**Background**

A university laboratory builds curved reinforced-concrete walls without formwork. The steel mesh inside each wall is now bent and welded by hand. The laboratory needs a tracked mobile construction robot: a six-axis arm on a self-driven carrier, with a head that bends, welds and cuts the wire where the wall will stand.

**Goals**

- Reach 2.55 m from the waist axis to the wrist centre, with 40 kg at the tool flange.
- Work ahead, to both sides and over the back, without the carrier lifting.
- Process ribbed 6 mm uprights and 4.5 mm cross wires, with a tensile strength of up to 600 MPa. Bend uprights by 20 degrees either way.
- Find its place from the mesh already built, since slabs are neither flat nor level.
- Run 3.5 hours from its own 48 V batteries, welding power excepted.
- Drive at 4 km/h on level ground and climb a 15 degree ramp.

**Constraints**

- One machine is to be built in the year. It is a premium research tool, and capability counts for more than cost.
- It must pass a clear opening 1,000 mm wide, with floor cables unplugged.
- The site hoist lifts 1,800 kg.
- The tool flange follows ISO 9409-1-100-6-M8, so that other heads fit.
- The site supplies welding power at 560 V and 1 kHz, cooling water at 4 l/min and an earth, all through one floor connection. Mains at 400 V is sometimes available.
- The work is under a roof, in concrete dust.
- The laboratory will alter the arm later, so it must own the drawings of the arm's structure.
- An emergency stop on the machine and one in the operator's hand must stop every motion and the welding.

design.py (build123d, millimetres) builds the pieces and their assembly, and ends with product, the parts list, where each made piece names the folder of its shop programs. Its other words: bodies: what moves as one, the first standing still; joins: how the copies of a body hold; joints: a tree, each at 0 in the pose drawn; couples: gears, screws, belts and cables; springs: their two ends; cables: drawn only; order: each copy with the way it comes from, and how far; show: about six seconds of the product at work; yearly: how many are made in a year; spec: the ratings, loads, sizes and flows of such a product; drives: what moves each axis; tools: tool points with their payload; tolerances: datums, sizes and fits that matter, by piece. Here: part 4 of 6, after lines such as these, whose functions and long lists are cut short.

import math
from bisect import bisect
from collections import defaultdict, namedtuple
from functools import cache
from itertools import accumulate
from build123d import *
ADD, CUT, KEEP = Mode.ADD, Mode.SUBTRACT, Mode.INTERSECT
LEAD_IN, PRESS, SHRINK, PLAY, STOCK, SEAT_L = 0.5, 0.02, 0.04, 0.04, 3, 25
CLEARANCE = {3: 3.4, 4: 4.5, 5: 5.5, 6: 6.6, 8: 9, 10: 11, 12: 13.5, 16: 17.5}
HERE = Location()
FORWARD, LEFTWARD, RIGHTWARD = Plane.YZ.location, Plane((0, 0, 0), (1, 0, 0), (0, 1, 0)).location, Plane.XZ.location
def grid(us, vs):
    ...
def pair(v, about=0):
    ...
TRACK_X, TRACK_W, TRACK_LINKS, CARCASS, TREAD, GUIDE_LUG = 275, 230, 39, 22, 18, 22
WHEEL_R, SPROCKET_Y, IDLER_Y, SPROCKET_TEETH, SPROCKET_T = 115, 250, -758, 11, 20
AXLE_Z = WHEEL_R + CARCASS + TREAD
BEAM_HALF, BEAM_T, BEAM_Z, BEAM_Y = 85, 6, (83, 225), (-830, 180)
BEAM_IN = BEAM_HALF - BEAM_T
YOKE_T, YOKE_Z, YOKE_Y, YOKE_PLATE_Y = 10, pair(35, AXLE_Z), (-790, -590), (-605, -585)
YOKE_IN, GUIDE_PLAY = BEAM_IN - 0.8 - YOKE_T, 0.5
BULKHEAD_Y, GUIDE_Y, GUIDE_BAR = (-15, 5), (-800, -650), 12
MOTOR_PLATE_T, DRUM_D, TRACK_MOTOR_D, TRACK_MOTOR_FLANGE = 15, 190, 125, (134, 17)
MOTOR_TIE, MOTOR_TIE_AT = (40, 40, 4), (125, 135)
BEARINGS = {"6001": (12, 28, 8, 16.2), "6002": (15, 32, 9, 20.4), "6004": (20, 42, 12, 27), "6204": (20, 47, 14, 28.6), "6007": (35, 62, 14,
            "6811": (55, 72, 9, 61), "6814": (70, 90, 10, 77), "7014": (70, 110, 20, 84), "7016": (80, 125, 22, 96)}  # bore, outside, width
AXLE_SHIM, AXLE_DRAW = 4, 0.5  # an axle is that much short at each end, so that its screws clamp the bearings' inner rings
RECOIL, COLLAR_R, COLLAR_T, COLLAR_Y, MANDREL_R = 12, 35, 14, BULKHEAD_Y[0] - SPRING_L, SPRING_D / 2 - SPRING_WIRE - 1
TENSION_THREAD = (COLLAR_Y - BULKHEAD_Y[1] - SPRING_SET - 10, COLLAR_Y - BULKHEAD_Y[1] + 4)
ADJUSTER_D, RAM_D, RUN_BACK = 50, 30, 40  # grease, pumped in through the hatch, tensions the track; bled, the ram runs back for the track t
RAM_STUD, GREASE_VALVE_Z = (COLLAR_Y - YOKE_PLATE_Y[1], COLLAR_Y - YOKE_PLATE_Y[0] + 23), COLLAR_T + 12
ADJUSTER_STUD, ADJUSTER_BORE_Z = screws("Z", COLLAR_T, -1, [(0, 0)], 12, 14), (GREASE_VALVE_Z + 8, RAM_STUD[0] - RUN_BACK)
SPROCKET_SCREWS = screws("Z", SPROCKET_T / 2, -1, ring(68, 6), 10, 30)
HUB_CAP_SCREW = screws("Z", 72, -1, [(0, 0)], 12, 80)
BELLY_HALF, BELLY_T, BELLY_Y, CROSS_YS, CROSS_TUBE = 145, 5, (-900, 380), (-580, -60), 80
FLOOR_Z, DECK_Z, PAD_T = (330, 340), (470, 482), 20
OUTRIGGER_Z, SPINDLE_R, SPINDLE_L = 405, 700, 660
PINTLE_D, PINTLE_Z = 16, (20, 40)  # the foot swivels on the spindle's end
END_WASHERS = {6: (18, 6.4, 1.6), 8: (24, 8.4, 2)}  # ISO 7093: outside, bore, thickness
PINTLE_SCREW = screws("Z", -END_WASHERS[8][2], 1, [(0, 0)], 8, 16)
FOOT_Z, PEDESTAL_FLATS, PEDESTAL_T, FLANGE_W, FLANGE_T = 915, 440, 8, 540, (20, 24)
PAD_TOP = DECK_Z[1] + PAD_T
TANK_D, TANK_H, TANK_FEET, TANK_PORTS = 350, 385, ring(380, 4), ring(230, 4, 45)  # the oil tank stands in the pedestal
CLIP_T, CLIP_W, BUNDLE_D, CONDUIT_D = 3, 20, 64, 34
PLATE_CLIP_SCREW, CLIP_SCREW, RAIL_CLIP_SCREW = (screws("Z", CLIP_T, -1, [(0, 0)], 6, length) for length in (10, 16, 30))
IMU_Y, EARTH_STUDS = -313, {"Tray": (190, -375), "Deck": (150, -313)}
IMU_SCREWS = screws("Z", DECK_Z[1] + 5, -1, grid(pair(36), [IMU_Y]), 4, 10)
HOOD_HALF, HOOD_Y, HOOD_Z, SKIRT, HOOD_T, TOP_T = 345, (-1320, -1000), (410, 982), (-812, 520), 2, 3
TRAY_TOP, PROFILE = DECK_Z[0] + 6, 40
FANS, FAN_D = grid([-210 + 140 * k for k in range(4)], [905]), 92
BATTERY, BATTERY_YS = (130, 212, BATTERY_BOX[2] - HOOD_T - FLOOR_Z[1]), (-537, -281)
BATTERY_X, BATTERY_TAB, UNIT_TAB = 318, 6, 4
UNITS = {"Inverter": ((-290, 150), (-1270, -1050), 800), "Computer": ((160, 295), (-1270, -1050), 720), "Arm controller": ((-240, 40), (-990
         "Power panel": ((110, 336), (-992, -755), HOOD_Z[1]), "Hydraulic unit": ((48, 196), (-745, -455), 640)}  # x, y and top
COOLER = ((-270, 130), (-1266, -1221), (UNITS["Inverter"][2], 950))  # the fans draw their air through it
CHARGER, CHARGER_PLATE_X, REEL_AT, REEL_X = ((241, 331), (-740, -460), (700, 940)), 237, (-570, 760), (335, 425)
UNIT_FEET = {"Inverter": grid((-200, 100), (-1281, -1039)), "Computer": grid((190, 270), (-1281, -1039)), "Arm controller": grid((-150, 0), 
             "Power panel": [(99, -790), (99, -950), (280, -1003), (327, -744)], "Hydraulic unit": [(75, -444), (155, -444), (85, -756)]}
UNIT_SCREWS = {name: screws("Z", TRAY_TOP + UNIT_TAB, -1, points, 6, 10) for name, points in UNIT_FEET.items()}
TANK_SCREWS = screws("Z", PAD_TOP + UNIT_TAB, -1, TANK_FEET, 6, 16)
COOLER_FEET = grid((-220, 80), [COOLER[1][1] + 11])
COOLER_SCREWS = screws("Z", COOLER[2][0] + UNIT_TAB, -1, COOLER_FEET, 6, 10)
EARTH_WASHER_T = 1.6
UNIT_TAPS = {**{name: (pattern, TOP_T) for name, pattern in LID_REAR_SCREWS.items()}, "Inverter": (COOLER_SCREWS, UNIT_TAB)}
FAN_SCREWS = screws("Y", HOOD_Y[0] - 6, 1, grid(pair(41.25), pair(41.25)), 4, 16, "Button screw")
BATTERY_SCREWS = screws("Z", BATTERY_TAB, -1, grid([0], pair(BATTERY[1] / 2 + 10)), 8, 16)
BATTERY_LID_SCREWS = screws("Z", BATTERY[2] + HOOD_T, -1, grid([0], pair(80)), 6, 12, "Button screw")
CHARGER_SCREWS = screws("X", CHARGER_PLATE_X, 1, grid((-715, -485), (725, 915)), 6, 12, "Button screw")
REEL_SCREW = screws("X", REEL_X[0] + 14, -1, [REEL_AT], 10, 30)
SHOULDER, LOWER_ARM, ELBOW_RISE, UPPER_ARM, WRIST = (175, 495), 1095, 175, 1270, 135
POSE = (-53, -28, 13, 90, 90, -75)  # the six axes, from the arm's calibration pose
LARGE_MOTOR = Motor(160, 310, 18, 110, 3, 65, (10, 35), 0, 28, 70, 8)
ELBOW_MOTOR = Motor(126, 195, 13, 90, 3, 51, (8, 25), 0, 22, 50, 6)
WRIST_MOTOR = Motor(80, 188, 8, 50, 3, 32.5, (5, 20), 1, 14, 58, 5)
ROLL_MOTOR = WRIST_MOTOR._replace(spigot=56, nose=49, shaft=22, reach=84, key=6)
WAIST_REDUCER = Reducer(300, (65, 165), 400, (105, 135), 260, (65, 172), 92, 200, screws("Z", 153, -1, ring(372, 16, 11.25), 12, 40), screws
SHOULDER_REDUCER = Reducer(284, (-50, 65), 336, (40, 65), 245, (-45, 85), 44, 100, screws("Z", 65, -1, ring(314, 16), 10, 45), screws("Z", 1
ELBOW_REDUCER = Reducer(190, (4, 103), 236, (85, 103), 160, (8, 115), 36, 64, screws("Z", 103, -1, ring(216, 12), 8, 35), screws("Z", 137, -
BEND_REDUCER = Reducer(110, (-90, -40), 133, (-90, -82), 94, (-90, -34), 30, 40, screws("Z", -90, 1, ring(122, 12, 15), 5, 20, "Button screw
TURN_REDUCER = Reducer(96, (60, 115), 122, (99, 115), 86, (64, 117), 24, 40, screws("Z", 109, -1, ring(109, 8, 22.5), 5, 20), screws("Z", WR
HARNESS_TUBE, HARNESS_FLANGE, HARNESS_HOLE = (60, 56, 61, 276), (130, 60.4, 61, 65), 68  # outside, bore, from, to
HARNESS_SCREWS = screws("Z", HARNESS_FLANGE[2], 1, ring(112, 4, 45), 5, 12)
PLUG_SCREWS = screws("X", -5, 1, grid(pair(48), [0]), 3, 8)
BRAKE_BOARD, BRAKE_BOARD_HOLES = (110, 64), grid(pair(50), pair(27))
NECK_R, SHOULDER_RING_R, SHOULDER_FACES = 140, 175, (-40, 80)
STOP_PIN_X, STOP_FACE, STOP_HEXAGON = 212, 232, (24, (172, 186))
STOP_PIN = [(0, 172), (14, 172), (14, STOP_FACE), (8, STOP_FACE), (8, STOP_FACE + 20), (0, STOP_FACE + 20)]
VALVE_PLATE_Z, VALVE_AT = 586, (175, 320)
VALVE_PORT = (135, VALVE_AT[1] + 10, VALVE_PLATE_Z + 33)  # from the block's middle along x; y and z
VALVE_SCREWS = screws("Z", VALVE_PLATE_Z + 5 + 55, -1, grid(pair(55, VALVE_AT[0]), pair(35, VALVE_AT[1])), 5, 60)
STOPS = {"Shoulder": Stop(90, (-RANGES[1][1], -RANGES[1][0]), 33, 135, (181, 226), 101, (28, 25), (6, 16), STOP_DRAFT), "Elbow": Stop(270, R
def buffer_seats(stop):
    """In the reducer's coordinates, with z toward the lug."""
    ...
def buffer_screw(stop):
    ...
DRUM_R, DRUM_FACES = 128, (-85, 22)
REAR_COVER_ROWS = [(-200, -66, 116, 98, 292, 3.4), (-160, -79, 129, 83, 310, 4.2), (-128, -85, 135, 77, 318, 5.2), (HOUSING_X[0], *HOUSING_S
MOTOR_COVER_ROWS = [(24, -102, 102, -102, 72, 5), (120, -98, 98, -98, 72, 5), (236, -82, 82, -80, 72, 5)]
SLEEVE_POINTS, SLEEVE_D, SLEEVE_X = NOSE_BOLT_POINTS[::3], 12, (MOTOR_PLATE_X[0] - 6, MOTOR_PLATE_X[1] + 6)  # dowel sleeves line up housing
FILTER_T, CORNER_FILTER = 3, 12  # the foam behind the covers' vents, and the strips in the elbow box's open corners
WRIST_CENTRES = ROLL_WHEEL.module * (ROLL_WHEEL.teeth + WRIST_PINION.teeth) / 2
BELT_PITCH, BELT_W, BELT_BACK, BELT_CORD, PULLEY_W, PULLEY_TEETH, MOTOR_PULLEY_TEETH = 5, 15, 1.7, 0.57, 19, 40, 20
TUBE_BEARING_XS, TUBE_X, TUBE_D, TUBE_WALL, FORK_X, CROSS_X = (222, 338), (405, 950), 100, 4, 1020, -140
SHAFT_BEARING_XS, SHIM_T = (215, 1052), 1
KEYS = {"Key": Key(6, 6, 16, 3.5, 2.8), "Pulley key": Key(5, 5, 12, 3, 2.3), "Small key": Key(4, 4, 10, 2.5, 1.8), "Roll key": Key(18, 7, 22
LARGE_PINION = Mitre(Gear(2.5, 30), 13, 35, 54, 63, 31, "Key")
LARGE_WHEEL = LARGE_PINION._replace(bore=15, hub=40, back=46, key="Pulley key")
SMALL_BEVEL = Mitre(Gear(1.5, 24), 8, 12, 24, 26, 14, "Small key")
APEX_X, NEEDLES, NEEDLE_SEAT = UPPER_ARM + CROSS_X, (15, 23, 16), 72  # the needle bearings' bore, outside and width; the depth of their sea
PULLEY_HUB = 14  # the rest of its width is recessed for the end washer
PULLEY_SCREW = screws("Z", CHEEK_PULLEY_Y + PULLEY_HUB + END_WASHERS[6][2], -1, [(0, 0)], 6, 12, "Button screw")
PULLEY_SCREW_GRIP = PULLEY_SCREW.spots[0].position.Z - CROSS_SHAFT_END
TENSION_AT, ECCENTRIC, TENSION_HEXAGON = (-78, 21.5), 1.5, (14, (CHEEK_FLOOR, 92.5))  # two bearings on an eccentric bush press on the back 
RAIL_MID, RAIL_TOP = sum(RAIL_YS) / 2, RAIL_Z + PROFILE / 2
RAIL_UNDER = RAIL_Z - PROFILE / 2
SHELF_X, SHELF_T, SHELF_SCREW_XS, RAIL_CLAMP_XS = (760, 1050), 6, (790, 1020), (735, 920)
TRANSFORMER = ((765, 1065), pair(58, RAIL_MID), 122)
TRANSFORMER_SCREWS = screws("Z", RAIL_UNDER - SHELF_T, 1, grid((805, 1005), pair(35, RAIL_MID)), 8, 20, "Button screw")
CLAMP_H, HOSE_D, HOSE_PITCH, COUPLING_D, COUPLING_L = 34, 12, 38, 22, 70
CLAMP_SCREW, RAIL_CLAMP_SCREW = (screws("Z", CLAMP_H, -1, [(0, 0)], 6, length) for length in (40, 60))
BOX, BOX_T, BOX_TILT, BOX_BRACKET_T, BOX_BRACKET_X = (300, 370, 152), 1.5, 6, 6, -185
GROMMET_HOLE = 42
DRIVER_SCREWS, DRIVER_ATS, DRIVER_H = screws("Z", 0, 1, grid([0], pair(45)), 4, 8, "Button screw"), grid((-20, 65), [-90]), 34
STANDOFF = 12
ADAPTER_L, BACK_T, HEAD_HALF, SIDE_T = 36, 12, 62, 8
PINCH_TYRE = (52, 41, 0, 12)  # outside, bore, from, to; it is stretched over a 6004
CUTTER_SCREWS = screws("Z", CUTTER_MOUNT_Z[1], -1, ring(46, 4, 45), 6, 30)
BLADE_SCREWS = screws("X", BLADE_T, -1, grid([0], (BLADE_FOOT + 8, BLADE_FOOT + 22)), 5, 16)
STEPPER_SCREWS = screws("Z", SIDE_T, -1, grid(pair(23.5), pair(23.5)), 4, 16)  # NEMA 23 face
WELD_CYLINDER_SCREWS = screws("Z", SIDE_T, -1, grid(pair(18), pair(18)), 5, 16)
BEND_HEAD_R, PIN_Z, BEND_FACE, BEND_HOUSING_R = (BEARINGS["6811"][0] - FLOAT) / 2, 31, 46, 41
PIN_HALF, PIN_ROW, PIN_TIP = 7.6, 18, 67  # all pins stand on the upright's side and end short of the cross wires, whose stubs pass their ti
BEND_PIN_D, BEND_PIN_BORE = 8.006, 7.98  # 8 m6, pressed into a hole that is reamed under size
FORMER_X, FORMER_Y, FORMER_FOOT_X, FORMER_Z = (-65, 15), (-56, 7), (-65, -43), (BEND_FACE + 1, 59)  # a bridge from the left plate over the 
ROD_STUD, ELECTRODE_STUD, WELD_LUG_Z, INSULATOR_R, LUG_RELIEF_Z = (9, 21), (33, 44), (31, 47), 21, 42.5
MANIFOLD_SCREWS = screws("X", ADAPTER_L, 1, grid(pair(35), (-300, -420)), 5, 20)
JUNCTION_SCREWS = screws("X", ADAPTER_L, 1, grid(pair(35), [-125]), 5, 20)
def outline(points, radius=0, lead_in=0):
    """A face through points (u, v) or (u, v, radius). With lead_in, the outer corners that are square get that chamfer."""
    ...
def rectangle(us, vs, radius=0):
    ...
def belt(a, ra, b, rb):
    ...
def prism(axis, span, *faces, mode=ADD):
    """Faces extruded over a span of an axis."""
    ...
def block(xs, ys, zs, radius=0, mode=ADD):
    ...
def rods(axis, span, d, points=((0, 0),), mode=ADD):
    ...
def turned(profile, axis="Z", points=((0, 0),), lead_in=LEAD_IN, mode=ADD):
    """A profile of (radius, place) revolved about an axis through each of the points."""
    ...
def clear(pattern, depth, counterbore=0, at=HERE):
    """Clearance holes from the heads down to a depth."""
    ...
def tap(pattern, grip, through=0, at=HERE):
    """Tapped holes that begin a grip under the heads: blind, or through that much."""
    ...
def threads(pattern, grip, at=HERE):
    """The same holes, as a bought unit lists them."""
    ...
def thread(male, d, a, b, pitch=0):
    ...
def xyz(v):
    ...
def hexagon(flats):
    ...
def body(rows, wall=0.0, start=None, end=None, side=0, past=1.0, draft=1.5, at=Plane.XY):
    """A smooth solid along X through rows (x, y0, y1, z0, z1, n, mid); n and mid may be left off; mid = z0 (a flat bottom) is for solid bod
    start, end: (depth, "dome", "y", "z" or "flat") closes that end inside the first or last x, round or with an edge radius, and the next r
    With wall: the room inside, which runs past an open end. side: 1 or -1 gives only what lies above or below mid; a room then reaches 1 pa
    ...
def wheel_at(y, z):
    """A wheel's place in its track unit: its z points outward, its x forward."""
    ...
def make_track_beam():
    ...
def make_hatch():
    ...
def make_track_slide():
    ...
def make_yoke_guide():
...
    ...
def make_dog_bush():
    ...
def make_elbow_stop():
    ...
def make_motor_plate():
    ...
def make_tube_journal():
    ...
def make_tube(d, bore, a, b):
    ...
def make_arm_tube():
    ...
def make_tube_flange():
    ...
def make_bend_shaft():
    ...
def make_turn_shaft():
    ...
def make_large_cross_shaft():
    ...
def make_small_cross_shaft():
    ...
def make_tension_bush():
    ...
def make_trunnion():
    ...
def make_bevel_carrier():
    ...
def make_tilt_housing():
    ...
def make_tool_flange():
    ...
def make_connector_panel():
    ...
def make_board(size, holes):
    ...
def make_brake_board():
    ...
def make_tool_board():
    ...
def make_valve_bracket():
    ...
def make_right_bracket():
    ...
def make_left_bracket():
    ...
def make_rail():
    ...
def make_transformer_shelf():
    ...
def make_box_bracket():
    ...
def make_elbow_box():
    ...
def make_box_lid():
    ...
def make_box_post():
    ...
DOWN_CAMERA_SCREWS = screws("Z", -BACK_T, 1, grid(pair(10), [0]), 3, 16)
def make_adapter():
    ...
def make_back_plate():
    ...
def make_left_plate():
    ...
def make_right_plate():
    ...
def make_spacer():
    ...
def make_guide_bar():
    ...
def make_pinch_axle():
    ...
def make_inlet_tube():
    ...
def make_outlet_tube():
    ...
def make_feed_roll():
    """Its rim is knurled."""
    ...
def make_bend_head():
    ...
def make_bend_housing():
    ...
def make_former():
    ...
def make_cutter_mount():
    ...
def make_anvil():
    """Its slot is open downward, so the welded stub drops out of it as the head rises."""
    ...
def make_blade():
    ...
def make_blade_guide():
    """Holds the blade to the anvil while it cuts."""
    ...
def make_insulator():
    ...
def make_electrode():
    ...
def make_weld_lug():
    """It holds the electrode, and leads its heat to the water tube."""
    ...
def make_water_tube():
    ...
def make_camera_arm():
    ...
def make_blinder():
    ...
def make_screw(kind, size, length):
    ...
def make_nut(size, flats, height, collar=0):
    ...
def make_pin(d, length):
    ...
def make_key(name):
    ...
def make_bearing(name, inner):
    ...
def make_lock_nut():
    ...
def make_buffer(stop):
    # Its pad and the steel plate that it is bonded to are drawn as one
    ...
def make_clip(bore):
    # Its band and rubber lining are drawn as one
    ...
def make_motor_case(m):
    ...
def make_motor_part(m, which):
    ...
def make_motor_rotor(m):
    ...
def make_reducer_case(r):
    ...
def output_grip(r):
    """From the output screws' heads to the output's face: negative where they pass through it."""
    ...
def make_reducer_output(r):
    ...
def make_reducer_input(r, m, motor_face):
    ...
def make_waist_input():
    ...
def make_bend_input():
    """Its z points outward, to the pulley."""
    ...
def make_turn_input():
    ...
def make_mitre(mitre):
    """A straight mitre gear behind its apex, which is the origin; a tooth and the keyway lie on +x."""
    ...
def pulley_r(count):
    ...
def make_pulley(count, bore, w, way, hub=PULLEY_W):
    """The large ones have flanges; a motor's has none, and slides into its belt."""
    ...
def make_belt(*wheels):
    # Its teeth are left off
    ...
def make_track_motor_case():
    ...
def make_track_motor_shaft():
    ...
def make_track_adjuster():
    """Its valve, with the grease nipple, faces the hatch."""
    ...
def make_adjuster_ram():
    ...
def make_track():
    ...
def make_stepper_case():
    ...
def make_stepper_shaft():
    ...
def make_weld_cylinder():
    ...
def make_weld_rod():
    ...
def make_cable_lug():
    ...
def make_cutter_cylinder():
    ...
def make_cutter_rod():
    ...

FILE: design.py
# ---------------------------------------------------------------- bought: equipment
def make_unit(name):
    xs, ys, top = UNITS[name]
    with BuildPart() as part:
        block(xs, ys, (TRAY_TOP, top), 4)
        for x, y in UNIT_FEET[name]:
            prism("Z", (TRAY_TOP, TRAY_TOP + UNIT_TAB), belt((x, y), 8, (min(max(x, xs[0] + 9), xs[1] - 9), min(max(y, ys[0] + 9), ys[1] - 9)), 8))
        clear(UNIT_SCREWS[name], UNIT_TAB)
        if name in UNIT_TAPS:
            tap(*UNIT_TAPS[name])
        if name == "Inverter":
            prism("Y", (ys[1] - 25, ys[1]), *[rectangle(pair(5, x), (TRAY_TOP + 170, top)) for x in range(xs[0] + 30, xs[1] - 60, 16)], mode=CUT)  # its heat sink
        if name == "Arm controller":
            prism("X", (xs[0], xs[0] + 3), *[rectangle((ys[0] + 40, ys[0] + 260), pair(4, z)) for z in range(760, 940, 18)], mode=CUT)
            prism("X", (xs[0] - 30, xs[0]), *[rectangle(pair(35, y), pair(20, z), 5) for y, z in grid((-620, -520), (680, 780))])
        if name == "Power panel":
            prism("X", (xs[1], xs[1] + 5), rectangle((-965, -880), (800, 860), 4), rectangle((-940, -820), (890, 950), 4))
            rods("X", (xs[1], xs[1] + 18), 24, [(-830, 860), (-950, 750)])
        if name == "Hydraulic unit":
            turned([(0, top), (80, top), (80, 915), (70, 945, 12), (0, 945)], points=[(sum(xs) / 2, ys[0] + 84)])
            block((xs[0] + 20, xs[1] - 20), (ys[1] - 110, ys[1] - 15), (top, top + 80), 4)
            rods("Z", (top + 80, top + 150), 36, grid(pair(28, sum(xs) / 2), pair(24, ys[1] - 62)))
    return part.part


def make_oil_tank():
    with BuildPart() as part:
        turned([(0, PAD_TOP), (TANK_D / 2, PAD_TOP), (TANK_D / 2, PAD_TOP + TANK_H, 25), (0, PAD_TOP + TANK_H)])
        prism("Z", (PAD_TOP, PAD_TOP + UNIT_TAB), *[belt((x, y), 8, (0.8 * x, 0.8 * y), 16) for x, y in TANK_FEET])
        clear(TANK_SCREWS, UNIT_TAB)
    return part.part


def make_oil_cooler():
    xs, ys, (low, top) = COOLER
    with BuildPart() as part:
        block(*COOLER, 3)
        prism("Y", ys, *[rectangle((xs[0] + 30, xs[1] - 30), pair(4, z)) for z in range(low + 15, top - 10, 12)], mode=CUT)
        prism("Z", (low, low + UNIT_TAB), *[belt((x, y), 8, (x, ys[1] - 9), 8) for x, y in COOLER_FEET])
        clear(COOLER_SCREWS, UNIT_TAB)
    return part.part


def make_stop_button():
    with BuildPart() as part:
        turned([(0, 0), (14, 0), (14, 16), (21, 16), (21, 30, 8), (0, 30)])
    return part.part


def make_charger():
    xs, ys, zs = CHARGER
    with BuildPart() as part:
        block(xs, ys, zs, 6)
        prism("X", (xs[1] - 18, xs[1]), *[rectangle((ys[0] + 45, ys[1] - 45), pair(3.5, z)) for z in range(zs[0] + 20, zs[1] - 10, 14)], mode=CUT)
        rods("X", (xs[1] - 18, REEL_X[0]), 40, [REEL_AT])
        tap(CHARGER_SCREWS, 4)
        tap(REEL_SCREW, 14)
    return part.part


def make_mains_plug():
    with BuildPart() as part:
        turned([(0, 0), (30, 0), (30, 70), (34, 70), (34, 95), (28, 95), (26, 160), (14, 185), (0, 185)])
    return part.part


def make_site_plug():
    with BuildPart() as part:
        prism("Y", (0, 140), rectangle(pair(48), (0, 70), 10))
        prism("Y", (-45, 0), rectangle(pair(42), (6, 64), 6))
    return part.part


def make_cable_reel():
    a, b = REEL_X
    with BuildPart() as part:
        turned([(5.5, a), (120, a), (120, a + 10), (100, a + 14), (100, b - 26), (120, b - 22), (120, b - 12), (62, b - 4), (62, b), (50, b), (50, b - 12), (12, b - 12), (12, a + 14), (5.5, a + 14)], "X", [REEL_AT])
    return part.part


def make_battery():
    with BuildPart() as part:
        block(pair(BATTERY[0] / 2), pair(BATTERY[1] / 2), (0, BATTERY[2]), 6)
        block(pair(25), pair(BATTERY[1] / 2 + 20), (0, BATTERY_TAB), 5)
        clear(BATTERY_SCREWS, BATTERY_TAB)
        tap(BATTERY_LID_SCREWS, HOOD_T)
    return part.part


def make_fan():
    y = HOOD_Y[0] + HOOD_T
    with BuildPart() as part:
        prism("Y", (y, y + 25), rectangle(pair(FAN_D / 2), pair(FAN_D / 2), 4))
        rods("Y", (y, y + 25), FAN_D - 5, mode=CUT)
        rods("Y", (y + 2, y + 25), 34)
        prism("Y", (y + 22, y + 25), *[Rot(0, 0, 90 * k) * rectangle((10, 45), pair(2)) for k in range(4)])
        prism("Y", (y + 5, y + 19), *[Rot(0, 0, 360 * k / 7) * outline([(14, -5), (41, -4), (37, 19), (14, 5)]) for k in range(7)])
        tap(FAN_SCREWS, 8)
    return part.part


def make_fan_filter():
    y = HOOD_Y[0]
    with BuildPart() as part:
        prism("Y", (y - 6, y), rectangle(pair(50), pair(50), 3))
        prism("Y", (y - 6, y), *[rectangle(pair(34), pair(1.2, z)) for z in range(-32, 33, 8)], mode=CUT)
        clear(FAN_SCREWS, 6)
    return part.part


def make_laptop():
    with BuildPart() as part:
        block(pair(188), (0, 255), (0, 20), 8)
        block(pair(170), (100, 225), (18.5, 20), 3, CUT)
        block((-70, 35), (18, 85), (19, 20), 3, CUT)
        prism("Z", (18.5, 20.5), *[rectangle(pair(9.5, x), pair(9.5, y)) for x, y in grid(range(-156, 157, 24), range(115, 212, 24))])
        with Locations(Pos(0, 250, 16) * Rot(-14, 0, 0)):
            Box(376, 9, 255, align=(Align.CENTER, Align.CENTER, Align.MIN))
            with Locations((0, -4.5, 135)):
                Box(346, 2, 200, mode=CUT)
    return part.part


def make_laptop_supply():
    with BuildPart() as part:
        block(pair(75), pair(33), (0, 30), 6)
    return part.part


def make_mouse_pad():
    with BuildPart() as part:
        block(pair(112), pair(140), (0, 1.5), 4)
    return part.part


def make_mouse():
    return body([(-55, -28, 28, 0, 28, 2.5, 0), (-10, -32, 32, 0, 37, 2.5, 0), (55, -26, 26, 0, 24, 2.5, 0)], start=(30, "dome"), end=(25, "dome"))


def make_pendant():
    with BuildPart() as part:
        prism("Z", (0, 50), outline([(-150, -80), (60, -100), (150, -75), (150, 75), (60, 100), (-150, 80)], 30))
        fillet(part.edges().group_by(Axis.Z)[-1], 10)
        block((-120, 40), pair(58), (46, 50), 4, CUT)
        turned([(0, 50), (30, 50), (24, 62), (8, 66), (8, 84), (15, 86), (15, 98, 6), (0, 98)], points=[(100, -10)])
    return part.part


def make_imu():
    with BuildPart() as part:
        block(pair(44), pair(22, IMU_Y), (DECK_Z[1], DECK_Z[1] + 5), 4)
        block(pair(28), pair(21, IMU_Y), (DECK_Z[1] + 5, DECK_Z[1] + 24), 4)
        clear(IMU_SCREWS, 5)
    return part.part


def make_panel_plug():
    with BuildPart() as part:
        prism("X", (-5, 0), rectangle(pair(55), pair(22), 4))
        prism("X", (-62, -5), rectangle(pair(41), pair(21), 7))
        prism("X", (0, 20), rectangle(pair(37), pair(15), 3))
        rods("X", (-84, -62), 32)
        clear(PLUG_SCREWS, 5)
    return part.part


def make_measuring_board():
    with BuildPart() as part:
        add(make_board(BRAKE_BOARD, BRAKE_BOARD_HOLES))
        for xs, ys in (((-42, -8), (-20, 20)), ((0, 42), (8, 22)), ((0, 42), (-22, -8))):
            block(xs, ys, (-14, 0))
    return part.part


def make_standoff():
    return make_tube(4.2, 3, 0, STANDOFF)


def make_valve_block():
    x, y, z = *VALVE_AT, VALVE_PLATE_Z + 5
    with BuildPart() as part:
        block(pair(70, x), pair(48, y), (z, z + 55), 3)
        for u in pair(22, x):
            block(pair(19, u), pair(26, y), (z + 55, z + 105), 3)
            rods("Y", pair(62, y), 32, [(u, z + 84)])
        rods("X", pair(VALVE_PORT[0], x), 26, [VALVE_PORT[1:]])
        clear(VALVE_SCREWS, 55)
    return part.part


def make_transformer():
    xs, ys, h = TRANSFORMER
    z = RAIL_UNDER
    with BuildPart() as part:
        prism("X", xs, rectangle(ys, (z, z + h), 6))
        prism("X", (xs[0] - 70, xs[0]), rectangle((ys[0] + 12, ys[1] - 12), (z + 15, z + h - 15), 8))
        prism("X", (xs[1], xs[1] + 22), *[rectangle(pair(18, y), pair(24, z + h / 2), 2) for y in pair(26, sum(ys) / 2)])
        tap(TRANSFORMER_SCREWS, SHELF_T)
    return part.part


def make_hose_clamp():
    # Its two halves and cover plate are drawn as one
    with BuildPart() as part:
        block(pair(34), pair(15), (0, CLAMP_H), 3)
        rods("Y", pair(15), HOSE_D, grid(pair(HOSE_PITCH / 2), [CLAMP_H / 2]), CUT)
        clear(CLAMP_SCREW, CLAMP_H)
    return part.part


def make_grommet():
    r = GROMMET_HOLE / 2
    with BuildPart() as part:
        turned([(CONDUIT_D / 2, -5), (r, -5), (r + 1, -BOX_T), (r, -BOX_T), (r, 0), (r + 6, 0), (r + 5, 12), (r, 26), (CONDUIT_D / 2 + 2, 26), (CONDUIT_D / 2, 14)], lead_in=0)
    return part.part


def make_rear_filter():
    """It covers the rear cover's vents from inside."""
    x = REAR_COVER_ROWS[0][0] + 3.7
    with BuildPart() as part:
        block((x, x + FILTER_T), pair(46, RAIL_MID), pair(53, 195))
    return part.part


def make_motor_filter(zs):
    """It lines the motor cover's wall over its vents."""
    how = dict(end=(26, "flat"), past=3, draft=0, at=Plane((0, 0, 0), (0, 1, 0), (0, 0, 1)))
    with BuildPart() as part:
        add(body(MOTOR_COVER_ROWS, 3 + PLAY / 2, **how))
        block(pair(54), (138, 213), zs, mode=KEEP)
        add(body(MOTOR_COVER_ROWS, 3 + FILTER_T, **how), mode=CUT)
    return part.part


def make_corner_filter():
    """Its foot is bevelled, to clear the box's folds."""
    w, h = CORNER_FILTER, BOX[2]
    side = outline([(-w, 0), (-BOX_T, 0), (0, BOX_T), (0, h), (-w, h)])
    with BuildPart() as part:
        prism("Y", (-w, 0), side)
        prism("X", (-w, 0), side, mode=KEEP)
    return part.part


def make_stepper_driver():
    with BuildPart() as part:
        block(pair(36), pair(55), (BOX_T, DRIVER_H), 3)
        tap(DRIVER_SCREWS, BOX_T)
    return part.part


def make_camera():
    with BuildPart() as part:
        prism("X", pair(21), rectangle(pair(14.5), (0, 29), 2))
        turned([(0, 21), (12, 21), (12, 28), (14.5, 28), (14.5, 60), (12, 60), (12, 57), (0, 57)], "X", [(0, 14.5)])
        tap(DOWN_CAMERA_SCREWS, BACK_T)
    return part.part


def make_manifold():
    x = ADAPTER_L + BACK_T
    with BuildPart() as part:
        block((x, x + 60), pair(48), (-430, -290), 3)
        prism("X", (x + 60, x + 150), *[rectangle(pair(40), pair(18, z), 5) for z in (-405, -360, -315)])
        tap(MANIFOLD_SCREWS, BACK_T)
    return part.part


def make_junction_box():
    x = ADAPTER_L + BACK_T
    with BuildPart() as part:
        block((x, x + 110), pair(50), (-160, -80), 5)
        tap(JUNCTION_SCREWS, BACK_T)
    return part.part


def make_spindle():
    pintle = PINTLE_Z[1] - PINTLE_Z[0]
    with BuildPart() as part:
        turned([(0, 0), (PINTLE_D / 2, 0), (PINTLE_D / 2, pintle), (12, pintle), (12, SPINDLE_L - 25), (0, SPINDLE_L - 25)])
        prism("Z", (SPINDLE_L - 25, SPINDLE_L), hexagon(17))
        tap(PINTLE_SCREW, END_WASHERS[8][2])
    return part.part


# ---------------------------------------------------------------- the pieces
WHITE, GREY, BLACK, ZINC, STEEL, ALUMINIUM = "#e9e8e2 paint", "#a9adb0 paint", "#1c1c1e paint", "zinc steel", "steel", "aluminium"
S355, S235, SHEET, C45, GEAR_STEEL = "structural steel S355", "mild steel S235", "steel DC01", "steel C45", "case-hardening steel 16MnCr5"
AL, AL_SHEET, AL_PROFILE, AL_CAST, IRON = "aluminium 6061-T6", "aluminium 5052-H32", "aluminium 6063-T6", "aluminium A356", "ductile iron"
pieces, makers = {}, {}


def made(name, material, finish, maker):
    pieces[name], makers[name] = {"folder": name.lower().replace(" ", "_"), "material": material, "finish": finish}, (maker, ())


def bought(name, sold_as, finish, grams, maker, *sizes, **more):
    pieces[name], makers[name] = {"bought": sold_as, "finish": finish, **({"grams": grams} if grams else {}), **more}, (maker, sizes)


def make_piece(name):
    maker, sizes = makers[name]
    return maker(*sizes)


made("Track beam", S355, WHITE, make_track_beam)
made("Hatch", SHEET, WHITE, make_hatch)
made("Track slide", S355, WHITE, make_track_slide)
made("Yoke guide", S235, WHITE, make_yoke_guide)
made("Bulkhead", S355, WHITE, make_bulkhead)
made("Yoke", S355, BLACK, make_yoke)
made("Yoke leg", S355, BLACK, make_yoke_leg)
made("Track spring", "spring steel", "blackened steel", make_track_spring)
made("Tension screw", C45, ZINC, make_tension_screw)
made("Idler", C45, BLACK, make_idler)
made("Idler axle", C45, STEEL, make_idler_axle)
made("Roller", C45, BLACK, make_roller)
made("Roller axle", C45, STEEL, make_roller_axle)
made("Track motor plate", S355, WHITE, make_track_motor_plate)
made("Motor drum", S355, WHITE, make_motor_drum)
made("Sprocket", "wear steel 450 HB", BLACK, make_sprocket)
made("Hub cap", AL, BLACK, make_hub_cap)
made("Belly", S355, WHITE, make_belly)
made("Belly end", S355, WHITE, make_belly_end)
made("Screw strip", S355, WHITE, make_screw_strip)
made("Cross tube", S355, WHITE, make_cross_tube)
made("Motor tie", S355, WHITE, make_motor_tie)
made("Chassis floor", S355, WHITE, make_chassis_floor)
made("Side wall", S355, WHITE, make_side_wall)
made("Front wall", S355, WHITE, make_front_wall)
made("Cross wall", S355, WHITE, make_cross_wall)
made("Deck", S355, WHITE, make_deck)
made("Pedestal pad", S355, WHITE, make_pedestal_pad)
made("Pedestal base", S355, WHITE, make_pedestal_base)
made("Pedestal half", S235, WHITE, make_pedestal_half)
made("Pedestal top", S355, WHITE, make_pedestal_top)
made("Outrigger hub", S355, WHITE, make_outrigger_hub)
made("Outer tube", S355, WHITE, make_outer_tube)
made("Inner tube", S355, "#4a4a48 paint", make_inner_tube)

made("Tube packing", SHEET, ZINC, make_tube_packing)
made("Spindle nut", S355, WHITE, make_spindle_nut)
made("Spindle foot", S235, BLACK, make_spindle_foot)
made("Pivot pin", C45, ZINC, make_pivot_pin)
made("Pin cap", S235, ZINC, make_pin_cap)
made("Index pin", C45, "blackened steel", make_index_pin)
made("Tray", AL, ALUMINIUM, make_tray)
made("Post", AL_PROFILE, ALUMINIUM, make_post)
made("Hood", AL_SHEET, WHITE, make_hood)
made("Hood top", AL_SHEET, WHITE, make_hood_top)
made("Lid", AL_SHEET, WHITE, make_lid)
made("Rack rail", AL_PROFILE, ALUMINIUM, make_rack_rail)
made("Rack bar", AL_PROFILE, ALUMINIUM, make_rack_bar)
made("Battery cover", SHEET, WHITE, make_battery_cover)
made("Charger bracket", AL_SHEET, BLACK, make_charger_bracket)
made("Arm foot", IRON, WHITE, make_arm_foot)
made("Connector panel", S235, BLACK, make_connector_panel)
made("Brake board", "FR4", "green plastic", make_brake_board)
made("Turning frame", IRON, WHITE, make_turning_frame)
made("Stop pin", C45, ZINC, make_stop_pin)
made("Stop dog", S355, ZINC, make_stop_dog)
made("Dog bush", C45, ZINC, make_dog_bush)
made("Harness tube", S235, ZINC, make_harness_tube)
made("Harness flange", S235, ZINC, make_harness_flange)
made("Centre gear", GEAR_STEEL, STEEL, make_centre_gear)
made("Waist pinion", GEAR_STEEL, STEEL, make_waist_pinion)
made("Valve bracket", S235, "#6b4a32 paint", make_valve_bracket)
made("Lower arm", IRON, WHITE, make_lower_arm)
made("Clamp plate", S235, BLACK, make_clamp_plate)
made("Shoulder cover", AL, WHITE, make_shoulder_cover)
made("Elbow cover", AL, WHITE, make_elbow_cover)
made("Arm housing", AL_CAST, WHITE, make_arm_housing)
made("Rear cover", "PA12", WHITE, make_rear_cover)
made("Motor cover", "PA12", WHITE, make_motor_cover)
made("Motor plate", AL, WHITE, make_motor_plate)
made("Gear nose", AL_CAST, WHITE, make_gear_nose)
made("Wrist pinion", GEAR_STEEL, STEEL, make_wrist_pinion)
made("Roll wheel", GEAR_STEEL, STEEL, make_roll_wheel)
made("Tube journal", S355, WHITE, make_tube_journal)
made("Arm tube", S355, WHITE, make_arm_tube)
made("Tube flange", S355, WHITE, make_tube_flange)
made("Bend shaft", S355, STEEL, make_bend_shaft)
made("Turn shaft", "bearing steel 100Cr6", STEEL, make_turn_shaft)
made("Wrist fork", AL_CAST, WHITE, make_wrist_fork)
made("Wrist cover", AL, WHITE, make_wrist_cover)
made("Bevel carrier", AL, ALUMINIUM, make_bevel_carrier)
made("Large cross shaft", C45, STEEL, make_large_cross_shaft)
made("Small cross shaft", C45, STEEL, make_small_cross_shaft)
made("Tension bush", C45, STEEL, make_tension_bush)
made("Trunnion", C45, STEEL, make_trunnion)
made("Tilt housing", AL, WHITE, make_tilt_housing)
made("Tool flange", C45, "blackened steel", make_tool_flange)
made("Right bracket", AL, "#c9c2b8 paint", make_right_bracket)
made("Left bracket", AL, "#3c3c3c paint", make_left_bracket)
made("Rail", AL_PROFILE, ALUMINIUM, make_rail)
made("Transformer shelf", AL, ALUMINIUM, make_transformer_shelf)
made("Box bracket", S235, GREY, make_box_bracket)
made("Elbow box", SHEET, GREY, make_elbow_box)
made("Box lid", SHEET, GREY, make_box_lid)
made("Box post", AL, ALUMINIUM, make_box_post)
made("Tool board", "FR4", "green plastic", make_tool_board)
made("Adapter", AL, BLACK, make_adapter)
made("Back plate", AL, ALUMINIUM, make_back_plate)
made("Left plate", AL, ALUMINIUM, make_left_plate)
made("Right plate", AL, ALUMINIUM, make_right_plate)
made("Spacer", AL, ALUMINIUM, make_spacer)
made("Pinch axle", AL, ALUMINIUM, make_pinch_axle)
made("Guide bar", AL, ALUMINIUM, make_guide_bar)
made("Inlet tube", "stainless steel 304", STEEL, make_inlet_tube)
made("Outlet tube", "stainless steel 304", STEEL, make_outlet_tube)
made("Feed roll", C45, "blackened steel", make_feed_roll)
made("Bend head", C45, "blackened steel", make_bend_head)
made("Bend housing", AL, ALUMINIUM, make_bend_housing)
made("Former", "aluminium 7075-T6", ALUMINIUM, make_former)
made("Cutter mount", AL, ALUMINIUM, make_cutter_mount)
made("Anvil", "tool steel O1", STEEL, make_anvil)
made("Blade", "tool steel O1", STEEL, make_blade)
made("Blade guide", "phosphor bronze", "bronze", make_blade_guide)
made("Insulator", "phenolic laminate", "#7a4a22 plastic", make_insulator)
made("Electrode", "copper", "copper", make_electrode)  # the hardened electrode copper CuCrZr
made("Weld lug", "copper", "copper", make_weld_lug)
made("Water tube", "copper", "copper", make_water_tube)
made("Camera arm", AL_SHEET, ALUMINIUM, make_camera_arm)
made("Blinder", AL_SHEET, WHITE, make_blinder)
made("Elbow stop", S355, WHITE, make_elbow_stop)

bought("Track", f"rubber track {TRACK_W} x 72 x {TRACK_LINKS}", "black rubber", 35000, make_track, material="rubber NR")
TRACK_MOTOR = "hydraulic wheel motor 315 cm3, 150 bar, with spring brake and 24 V speed sensor"
bought("Track motor", TRACK_MOTOR, BLACK, 14500, make_track_motor_case)
bought("Track motor shaft", TRACK_MOTOR, STEEL, 2500, make_track_motor_shaft, threads=threads(SPROCKET_SCREWS, SPROCKET_T) + threads(HUB_CAP_SCREW, 63))
ADJUSTER = f"grease track adjuster, ram {RAM_D}, stroke 60, 400 bar, with fill and bleed valve"
bought("Track adjuster", ADJUSTER, ZINC, 1500, make_track_adjuster, threads=[thread(True, ADJUSTER_STUD.size, (0, 0, COLLAR_T), (0, 0, COLLAR_T - ADJUSTER_STUD.length))])
bought("Adjuster ram", ADJUSTER, "chrome", 650, make_adjuster_ram, threads=[thread(True, 16, (0, 0, RAM_STUD[0]), (0, 0, RAM_STUD[1]))])
bought("Spindle", f"levelling spindle M24 x {SPINDLE_L} with hexagon and pintle", "#55524e paint", 2000, make_spindle, material=C45,
       threads=[thread(True, 24, (0, 0, PINTLE_Z[1] - PINTLE_Z[0]), (0, 0, SPINDLE_L - 25)), *threads(PINTLE_SCREW, END_WASHERS[8][2])])
bought("Battery", "lithium-ion pack 48 V 40 Ah with BMS, 100 A fuse and thermistor", "#2a2f38 plastic", 18000, make_battery, threads=threads(BATTERY_LID_SCREWS, HOOD_T))
for name, sold_as, finish, grams in (("Inverter", "inverter 48 V to 400 V three-phase, 12 kW, 24 kW for 5 s", GREY, 45000), ("Computer", "real-time computer 24 V 60 W", ALUMINIUM, 5000),
                                     ("Arm controller", "six-axis robot controller 400 V 7 kW with drives", BLACK, 62000),
                                     ("Power panel", "48 V and 400 V switchgear with isolator, interlocked changeover, main contactor, fuses, residual-current breaker, insulation monitor, 24 V converter, and safety relay with instant contacts and contacts delayed by 1 s", BLACK, 24000),
                                     ("Hydraulic unit", "hydraulic pump set 48 V 5.5 kW with speed control, two-stage pump to 150 bar, with filter, relief and proportional valves", "#30343a paint", 36000)):
    bought(name, sold_as, finish, grams, make_unit, name, threads=threads(*UNIT_TAPS[name]) if name in UNIT_TAPS else [])
bought("Oil tank", "hydraulic oil tank 35 l with breather and level switch, filled", "#30343a paint", 40000, make_oil_tank)
bought("Oil cooler", "oil cooler core 400 x 150 x 45, 1.5 kW at 40 K", ALUMINIUM, 4000, make_oil_cooler)
bought("Stop button", pieces["Power panel"]["bought"], "#d0202a plastic", 80, make_stop_button)
bought("Charger", "battery charger 400 V to 48 V, 3 kW", "#23282e paint", 8000, make_charger, threads=threads(CHARGER_SCREWS, 4) + threads(REEL_SCREW, 14))
bought("Mains plug", pieces["Power panel"]["bought"], "#d0202a plastic", 350, make_mains_plug)  # the charger's plug, counted with the panel whose socket holds it
bought("Site plug", "heavy-duty connector 1000 V 100 A, IP65, with leading earth, water and data, keyed", "#4b4e52 paint", 900, make_site_plug)
bought("Cable reel", "cable reel 230 V with sockets", "black plastic", 3000, make_cable_reel)
bought("Fan", "fan 92 mm 24 V 3 W", "black plastic", 110, make_fan, threads=threads(FAN_SCREWS, 8))
bought("Fan filter", "fan filter 92 mm", "black plastic", 30, make_fan_filter)
bought("Laptop", "laptop 15.6 inch", "black plastic", 2300, make_laptop)
bought("Laptop supply", "laptop power supply 230 V to 19 V, 90 W", "black plastic", 450, make_laptop_supply)
bought("Mouse pad", "mouse pad", "#d8b45c plastic", 40, make_mouse_pad)
bought("Mouse", "USB mouse", "black plastic", 90, make_mouse)
bought("Pendant", "teach pendant 24 V with stop button", "#34363a plastic", 1300, make_pendant)
bought("Inertial unit", "inertial sensor 24 V 1 W", "orange plastic", 80, make_imu)
bought("Panel plug", "heavy-duty connector 24 pole, 400 V 40 A, keyed", "#4b4e52 paint", 350, make_panel_plug)
bought("Measuring board", "resolver measuring unit 24 V, six channels, with battery", "green plastic", 150, make_measuring_board)
bought("Valve block", "hydraulic valve block, two valves 24 V 30 W", "#4d5053 paint", 5000, make_valve_block)
bought("Transformer", "medium-frequency welding transformer with rectifier, 560 V 1 kHz to 9 V DC, 45 kVA at 2% duty, water-cooled, with thermostat and earthed secondary", "#c9a23a paint", 15000, make_transformer, threads=threads(TRANSFORMER_SCREWS, SHELF_T))
bought("Hose clamp", "twin hose clamp 12 mm", "#1d5a55 plastic", 50, make_hose_clamp)
for bore, grams in ((BUNDLE_D, 70), (CONDUIT_D, 35)):
    bought(f"Clip {bore}", f"rubber-lined pipe clip DIN 3016, {bore} x {CLIP_W}", "black rubber", grams, make_clip, bore)
bought("Grommet", "conduit grommet 34", "black rubber", 25, make_grommet, material="rubber EPDM")
bought("Rear filter", f"self-adhesive filter foam 106 x 92 x {FILTER_T}", "black rubber", 1, make_rear_filter, material="rubber PU")
for name, length, zs in (("Upper filter", 75, (40, 80)), ("Lower filter", 76, (-110, -40))):
    bought(name, f"self-adhesive filter foam 108 x {length} x {FILTER_T}", "black rubber", 1, make_motor_filter, zs, material="rubber PU")
bought("Corner filter", f"self-adhesive filter foam strip {CORNER_FILTER} x {CORNER_FILTER} x {BOX[2]}", "black rubber", 1, make_corner_filter, material="rubber PU")
bought("Stepper driver", "closed-loop stepper driver 24 V 3 A with encoder input", "black plastic", 280, make_stepper_driver, threads=threads(DRIVER_SCREWS, BOX_T))
bought("Camera", "machine-vision camera 24 V 3 W with C-mount lens", BLACK, 160, make_camera, threads=threads(DOWN_CAMERA_SCREWS, BACK_T))
bought("Manifold", "hydraulic manifold 150 bar, three valves 24 V 9 W, with reducing valve", BLACK, 2200, make_manifold, threads=threads(MANIFOLD_SCREWS, BACK_T))
bought("Junction box", "junction box with keyed sockets", "#2b2d30 plastic", 500, make_junction_box, threads=threads(JUNCTION_SCREWS, BACK_T))
STEPPER, WELD_CYLINDER, CUTTER_CYLINDER = "stepper gearmotor NEMA 23, 24 V 3 A, 30:1, 30 Nm, with absolute encoder on its output", "hydraulic block cylinder 16 x 12, 150 bar, spring return, non-rotating", "hydraulic cylinder 40 x 14, 150 bar"
bought("Stepper", STEPPER, BLACK, 1300, make_stepper_case, threads=threads(STEPPER_SCREWS, SIDE_T))
bought("Stepper shaft", STEPPER, STEEL, 100, make_stepper_shaft)
bought("Weld cylinder", WELD_CYLINDER, ALUMINIUM, 340, make_weld_cylinder, threads=threads(WELD_CYLINDER_SCREWS, SIDE_T))
bought("Weld rod", WELD_CYLINDER, STEEL, 60, make_weld_rod, threads=[thread(True, 8, (0, 0, ROD_STUD[0]), (0, 0, ROD_STUD[1]))])
bought("Cable lug", "angled cable lug 240 mm2, M10", "copper", 200, make_cable_lug, material="copper")
bought("Cutter cylinder", CUTTER_CYLINDER, ALUMINIUM, 2300, make_cutter_cylinder, threads=threads(CUTTER_SCREWS, 20))
bought("Cutter rod", CUTTER_CYLINDER, "chrome", 600, make_cutter_rod, threads=threads(BLADE_SCREWS, 8))

MOTOR_PARTS = ("case", "stator", "brake", "resolver", "rotor")
for size, m, sold_as, grams in (("Large motor", LARGE_MOTOR, "AC servo motor 400 V 5.5 kW, 28 Nm at standstill, with resolver and 24 V brake", 22000),
                                ("Elbow motor", ELBOW_MOTOR, "AC servo motor 400 V 2.4 kW, 12 Nm at standstill, with resolver and 24 V brake", 9500),
                                ("Roll motor", ROLL_MOTOR, "AC servo gearmotor 400 V 1 kW, 20:1, 70 Nm, 2 arcmin, with resolver and 24 V brake", 4900),
                                ("Wrist motor", WRIST_MOTOR, "AC servo motor 400 V 1.3 kW, 4 Nm at standstill, with resolver and 24 V brake", 4200)):
    gearhead = 0.2 * (m is ROLL_MOTOR)
    bought(f"{size} case", sold_as, WHITE, round((0.22 + gearhead) * grams), make_motor_case, m)
    for which, (finish, share) in enumerate((("copper", 0.42 - gearhead), ("blackened steel", 0.12), ("green plastic", 0.02))):
        bought(f"{size} {MOTOR_PARTS[which + 1]}", sold_as, finish, round(share * grams), make_motor_part, m, which)
    bought(f"{size} rotor", sold_as, STEEL, round(0.22 * grams), make_motor_rotor, m)

RATIOS = {"Waist": 50, "Shoulder": 185, "Elbow": 171, "Bend": 41, "Turn": 33}
for name, r, grams, drive in (("Waist", WAIST_REDUCER, (20800, 29100, 2100), (make_waist_input,)),
                              ("Shoulder", SHOULDER_REDUCER, (17200, 24550, 1250), (make_reducer_input, SHOULDER_REDUCER, LARGE_MOTOR, -SHOULDER_FACES[1] + 4)),
                              ("Elbow", ELBOW_REDUCER, (6000, 8400, 600), (make_reducer_input, ELBOW_REDUCER, ELBOW_MOTOR, -DRUM_FACES[1] + 4)),
                              ("Bend", BEND_REDUCER, (900, 2700, 250), (make_bend_input,)), ("Turn", TURN_REDUCER, (890, 2200, 200), (make_turn_input,))):
    sold_as, hollow = f"cycloidal reducer {r.flange_d} mm, {RATIOS[name]}:1, 1 arcmin, with main bearings and seals", r is WAIST_REDUCER
    bought(f"{name} reducer case", sold_as, WHITE, grams[0], make_reducer_case, r, threads=threads(r.case_screws, 18) if hollow else [])
    bought(f"{name} reducer output", sold_as, "blackened steel", grams[1], make_reducer_output, r,
           threads=threads(HARNESS_SCREWS, 4) if hollow else threads(r.output_screws, output_grip(r)) if output_grip(r) > 0 else [])
    bought(f"{name} reducer input", sold_as, STEEL, grams[2], *drive, threads=threads(PULLEY_SCREW, PULLEY_SCREW_GRIP) if r is BEND_REDUCER else [])

MITRES = {"Large bevel pinion": (LARGE_PINION, 460), "Large bevel wheel": (LARGE_WHEEL, 340), "Small bevel pinion": (SMALL_BEVEL, 52), "Small bevel wheel": (SMALL_BEVEL, 52)}
for name, (mitre, grams) in MITRES.items():
    bought(name, f"straight mitre gear, module {mitre.gear.module}, {mitre.gear.teeth} teeth, hardened and ground, bore {mitre.bore} with keyway", STEEL, grams, make_mitre, mitre)
for name, count, bore, key, hub, grams in (("Pulley", PULLEY_TEETH, BEARINGS["6002"][0], "Pulley key", PULLEY_HUB, 140), ("Bend pulley", PULLEY_TEETH, LARGE_PINION.bore, "Key", PULLEY_W, 100),
                                           ("Motor pulley", MOTOR_PULLEY_TEETH, WRIST_MOTOR.shaft, "Pulley key", PULLEY_W, 25)):
    bought(name, f"timing pulley {count}-5M-{BELT_W}, bore {bore} with keyway", ALUMINIUM, grams, make_pulley, count, bore, KEYS[key].w, KEYS[key].way, hub)
DRIVEN_WHEEL = ((0, 0), pulley_r(PULLEY_TEETH))
bought("Motor belt", f"grease-proof polyurethane timing belt 315-5M-{BELT_W}, 20 Nm on 40 teeth", "black rubber", 19, make_belt, DRIVEN_WHEEL, ((WRIST_CENTRES, 0), pulley_r(MOTOR_PULLEY_TEETH)), material="rubber PU")
bought("Cheek belt", f"timing belt 490-5M-{BELT_W}, 20 Nm on 40 teeth", "black rubber", 29, make_belt, DRIVEN_WHEEL, (TENSION_AT, -BEARINGS["6001"][1] / 2), ((CROSS_X, 0), DRIVEN_WHEEL[1]), material="rubber CR")
BEARING_KINDS = {"6007": "sealed ball", "6807": "sealed ball", "6811": "sealed ball", "6814": "sealed ball", "7014": "angular-contact ball", "7016": "angular-contact ball"}
for name, (bore, outside, width, race) in BEARINGS.items():
    sold_as = f"{BEARING_KINDS[name]} bearing {name}, {bore} x {outside} x {width}" if name in BEARING_KINDS else f"BEARING {name}"  # these too with a seal each side
    for inner, ring_name, (a, b) in ((True, "inner", (bore, race)), (False, "outer", (race, outside))):
        bought(f"Bearing {name} {ring_name}", sold_as, STEEL, round(0.0046 * width * (b * b - a * a)), make_bearing, name, inner)
bought("Needle bearing", f"needle bearing NK {NEEDLES[0]}/{NEEDLES[2]}", STEEL, 22, make_tube, NEEDLES[1], NEEDLES[0] + PLAY, 0, NEEDLES[2])
bought("Tube seal", "radial shaft seal 95 x 125 x 12", "black rubber", 70, make_turned, [(47.2, 0), (62.65, 0), (62.65, 12), (47.2, 12), (47.2, 9), (58, 9), (58, 3), (47.2, 3)], material="rubber NBR")
bought("Harness seal", "sealing grommet 60 x 68 x 10", "black rubber", 12, make_tube, HARNESS_HOLE + 0.8, HARNESS_TUBE[0] - 1.5, 0, 10, material="rubber NBR")
bought("Pinch tyre", "polyurethane tyre 41 x 52 x 12, 95 Shore A", "#c98a2a rubber", 11, make_tube, *PINCH_TYRE, material="rubber PU")
for (name, stop), grams in zip(STOPS.items(), (58, 26)):
    bought(f"{name} buffer", f"polyurethane block buffer {stop.radii[1] - stop.radii[0]} x {stop.buffer[0]} x {stop.buffer[1]}, 92 Shore A, on a steel plate", "black rubber", grams, make_buffer, stop)
for bore, outside, t, grams in ((12, 18, SHIM_T, 1), (15, 21, SHIM_T, 1.3), (20, 28, AXLE_SHIM, 9), (35, 45, SHIM_T, 5)):
    bought(f"Shim {bore}", f"shim rings DIN 988 {bore} x {outside}, packed to about {t}", STEEL, grams, make_tube, outside, bore + 0.1, 0, t)
for size, (outside, bore, t) in END_WASHERS.items():
    bought(f"End washer M{size}", f"large washer ISO 7093 M{size}", ZINC, round(0.0061 * t * (outside**2 - bore**2), 1), make_tube, outside, bore, 0, t)
for name, k in KEYS.items():
    bought(name, f"parallel key DIN 6885 {k.w} x {k.h} x {k.length}", STEEL, round(0.0075 * k.w * k.h * k.length, 1), make_key, name)
bought("Lock nut", "lock nut KM 14", STEEL, 240, make_lock_nut, threads=[thread(False, 70, (0, 0, 0), (0, 0, 12), 2)])
bought("Dowel sleeve", f"dowel sleeve {SLEEVE_D} x {CLEARANCE[8]} x {SLEEVE_X[1] - SLEEVE_X[0]}", STEEL, 11, make_tube, SLEEVE_D, CLEARANCE[8], *SLEEVE_X)
bought("Nut M16", "ISO7040 M16", ZINC, 0, make_nut, 16, 24, 14.8, 4.8)
bought("Nut M12", "ISO7040 M12", ZINC, 0, make_nut, 12, 18, 10.8, 4.1)
bought("Nut M6", "ISO7040 M6", ZINC, 0, make_nut, 6, 10, 5.2, 1.8)
bought("Washer M5", "ISO7089 M5", ZINC, 0, make_tube, 10, 5.3, 0, WRIST_MOTOR.washer)
bought("Washer M6", "ISO7089 M6", ZINC, 0, make_tube, 12, 6.4, 0, EARTH_WASHER_T)
bought("Washer M12", "ISO7089 M12", ZINC, 0, make_tube, 24, 13, 0, 2.5)
bought("Dowel", "ISO2338 8x20", STEEL, 0, make_pin, 8, 20)
bought("Foot dowel", "ISO2338 12x28", STEEL, 0, make_pin, 12, 28)
for name, length, grams in (("Bend pin", PIN_TIP - PIN_Z, 14), ("Former pin", PIN_TIP - FORMER_Z[0], 8)):
    bought(name, f"hardened dowel pin DIN 6325 8 m6 x {length}, 60 HRC", STEEL, grams, make_pin, BEND_PIN_D, length)
bought("Standoff", f"STANDOFF M3x{STANDOFF}", ZINC, 0, make_standoff)

pieces["Tension screw"]["threads"] = [thread(True, 16, (0, 0, TENSION_THREAD[0]), (0, 0, TENSION_THREAD[1])), *threads(ADJUSTER_STUD, 0)]
pieces["Stop pin"]["threads"] = [thread(True, 16, (0, 0, STOP_FACE), (0, 0, STOP_PIN[-1][1]))]
pieces["Turning frame"]["threads"] = [thread(False, 16, (STOP_PIN_X, 0, STOP_FACE), (STOP_PIN_X, 0, STOP_PIN[-1][1] + 3))]
pieces["Electrode"]["threads"] = [thread(True, 8, (0, 0, ELECTRODE_STUD[0]), (0, 0, ELECTRODE_STUD[1]))]
pieces["Weld lug"]["threads"] = [thread(False, 8, (0, 0, WELD_LUG_Z[0]), (0, 0, LUG_RELIEF_Z))]


# ---------------------------------------------------------------- where the links stand
ARM_FOOT = Pos(0, 0, FOOT_Z) * Rot(0, 0, 90)
LINK_1 = ARM_FOOT * Rot(0, 0, POSE[0])
LINK_2 = LINK_1 * Pos(SHOULDER[0], 0, SHOULDER[1]) * Rot(0, POSE[1], 0)
LINK_3 = LINK_2 * Pos(0, 0, LOWER_ARM) * Rot(0, POSE[2], 0)
TUBE_AXIS = LINK_3 * Pos(0, 0, ELBOW_RISE) * FORWARD
LINK_4 = LINK_3 * Pos(0, 0, ELBOW_RISE) * Rot(POSE[3], 0, 0)
FORK = LINK_4 * Pos(UPPER_ARM, 0, 0)
LINK_5 = FORK * Rot(0, POSE[4], 0)
LINK_6 = LINK_5 * Pos(WRIST, 0, 0) * Rot(POSE[5], 0, 0)
UP, DOWN, AHEAD, BACK, PLUS_Y, MINUS_Y = (0, 0, 1), (0, 0, -1), (1, 0, 0), (-1, 0, 0), (0, 1, 0), (0, -1, 0)
FLIP = Rot(180, 0, 0)
# Screws in the arm's joints are of class 12.9, the others 8.8; all go in with threadlocker, and so does the tube's lock nut. Gear rooms are packed with grease, and their flanges get a liquid gasket.
STANDARDS = {"Screw": "ISO4762", "Button screw": "ISO7380", "Flat screw": "ISO10642", "Bolt": "ISO4017", "Set screw": "ISO4026"}

# ---------------------------------------------------------------- assembly, step by step
places, bodies, joins, joints, couples, drives, springs = defaultdict(list), defaultdict(list, carrier=[]), [], [], [], [], []


def fit(piece, body_name, *ats):
    """Places copies of a piece on a body, and gives their names."""
    names = [f"{piece}-{len(places[piece]) + k + 1}" for k in range(len(ats))]
    places[piece] += ats
    bodies[body_name] += names
    return names


def way_of(at, v):
    return xyz((at * Pos(*v)).position - at.position)


def put(names, way=None, travel=0, at=HERE, **more):
    """A step of the order. way: where the copies come from, or a list of moves from their place outward."""
    if isinstance(way, list):
        more["path"] = [way_of(at, move) for move in way]
    elif way:
        more.update({"from": way_of(at, way), "travel": travel})
    return [{"put": names, **more}]


def add_piece(piece, body_name, at, way=None, travel=0, to=(), how="weld"):
    """Places one copy, joins it to others, and gives its step."""
    names = fit(piece, body_name, at)
    join(names, to, how)
    return put(names, way, travel, at)


def join(names, others, how):
    joins.extend([name, other, how] for name in names for other in others)


def last(piece, back=0):
    return f"{piece}-{len(places[piece]) - back}"


def aside(name, steps, way, travel=0, at=HERE):
    return [{"group": name, "steps": steps}, *put([f"@{name}"], way, travel, at)]


def screw_in(pattern, body_name, *ats, only=slice(None), travel=0, sideways=0):
    """Places a pattern's screws at each of ats: a step for each way that they go in. sideways: they come in from outside their ring, that far above their place."""
    piece, ways = f"{pattern.kind} M{pattern.size}x{pattern.length}", defaultdict(list)
    if piece not in pieces:
        bought(piece, f"{STANDARDS[pattern.kind]} M{pattern.size}x{pattern.length}", ZINC, 0, make_screw, pattern.kind, pattern.size, pattern.length)
    for at in (at * s for at in ats for s in pattern.spots[only]):
        ways[tuple(way_of(at, UP))] += fit(piece, body_name, at)
    if sideways:
        names = [name for group in ways.values() for name in group]
        return [step for name, s in zip(names, pattern.spots[only]) for step in put([name], [(0, 0, sideways * way_of(s, UP)[2]), xyz(Vector(s.position.X, s.position.Y).normalized() * 250)], at=ats[0])]
    return [step for way, names in ways.items() for step in put(names, way, travel or pattern.length + 2)]


def pins(piece, body_name, at, points, z, holder, travel=20):
    """Pins pressed into a holder, along the z of at."""
    names = fit(piece, body_name, *[at * Pos(x, y, z) for x, y in points])
    join(names, [holder], "press")
    return put(names, UP, travel, at)


def clip(bore, body_name, at, pattern=CLIP_SCREW):
    return add_piece(f"Clip {bore}", body_name, at, UP, 20) + screw_in(pattern, body_name, at)


def buffers(name, body_name, at):
    seats = [at * seat_at for seat_at in buffer_seats(STOPS[name])]
    return [step for seat_at in seats for step in add_piece(f"{name} buffer", body_name, seat_at, UP, 10)] + screw_in(buffer_screw(STOPS[name]), body_name, *seats, travel=30)


def bearing(name, at, inner_body, outer_body, way, travel, shaft=None, housing=None):
    """A bearing pressed onto its shaft or into its housing."""
    inner, outer = fit(f"Bearing {name} inner", inner_body, at), fit(f"Bearing {name} outer", outer_body, at)
    join(inner, [shaft] if shaft else [], "press")
    join(outer, [housing] if housing else [], "press")
    return put(inner + outer, way, travel, at)


def key(name, d, middle, body_name, at, shaft, out=0):
    """A key in its seat; out is how far it must go along the shaft to come free."""
    return add_piece(name, body_name, at * Pos(d / 2 - KEYS[name].depth, 0, middle), [(8, 0, 0), (0, 0, out)] if out else AHEAD, 10, [shaft], "press")


def joint(name, on, moves, at, axis=UP, kind="hinge", **more):
    joints.append({"name": name, "type": kind, "on": on, "moves": moves, "at": xyz(at.position), "axis": way_of(at, axis), **more})


def spinner(name, on, at, drive, between, **more):
    """A shaft that turns all round, geared or belted to another joint."""
    joint(name, on, name, at)
    couples.append({"follows": name, "drive": drive, "between": between, **more})


def motor(size, body_name, rotor_body, at, rotor_turn=0, case_turn=0):
    return [name for part in MOTOR_PARTS[:-1] for name in fit(f"{size} {part}", body_name, at * Rot(0, 0, case_turn))] + fit(f"{size} rotor", rotor_body, at * Rot(0, 0, rotor_turn))


def reducer(name, case, output, drive):
    """Each of the three is a body and a place."""
    return fit(f"{name} reducer case", *case) + fit(f"{name} reducer output", *output) + fit(f"{name} reducer input", *drive)


def reducer_input(name, spinning, on, at, drive, sense=1):
    spinner(spinning, on, at, drive, [f"{name} reducer input-1", f"{name} reducer output-1"], ratio=sense * RATIOS[name], unit=True)


SIDES = {"right": 1, "left": -1}


def outward(side, y, z):
    """On a track unit's middle plane, with z pointing away from the carrier."""
    return Pos(SIDES[side] * TRACK_X, 0, 0) * wheel_at(y, z) * (FLIP if side == "left" else HERE)

def weld_undercarriage():
    steps = put(fit("Cross tube", "carrier", *[Pos(0, y, BEAM_Z[1] - CROSS_TUBE / 2) for y in CROSS_YS]))
    for side, way in SIDES.items():
        unit, drive = Pos(way * TRACK_X, 0, 0), outward(side, SPROCKET_Y, AXLE_Z)
        beam = add_piece("Track beam", "carrier", unit, to=["Cross tube-1", "Cross tube-2"])
        beam += add_piece("Bulkhead", "carrier", unit, DOWN, 150, [last("Track beam")])
        for x, z in grid(pair(BEAM_IN - GUIDE_BAR / 2), (YOKE_Z[0] - GUIDE_BAR / 2 - GUIDE_PLAY, YOKE_Z[1] + GUIDE_BAR / 2 + GUIDE_PLAY)):
            beam += add_piece("Yoke guide", "carrier", unit * Pos(x, 0, z), MINUS_Y, 200, [last("Track beam")])
        beam += add_piece("Track motor plate", "carrier", drive, DOWN, 20, [last("Track beam")])
        beam += add_piece("Motor drum", "carrier", drive * Pos(0, 0, -BEAM_HALF - MOTOR_PLATE_T) * FLIP, UP, 20, [last("Track motor plate")])
        steps += aside(f"{side} beam", beam, (way, 0, 0), 120)
    plates = ["Track motor plate-1", "Track motor plate-2"]
    join(plates, ["Cross tube-2"], "weld")
    return steps + add_piece("Motor tie", "carrier", Pos(0, *MOTOR_TIE_AT), DOWN, 100, plates)
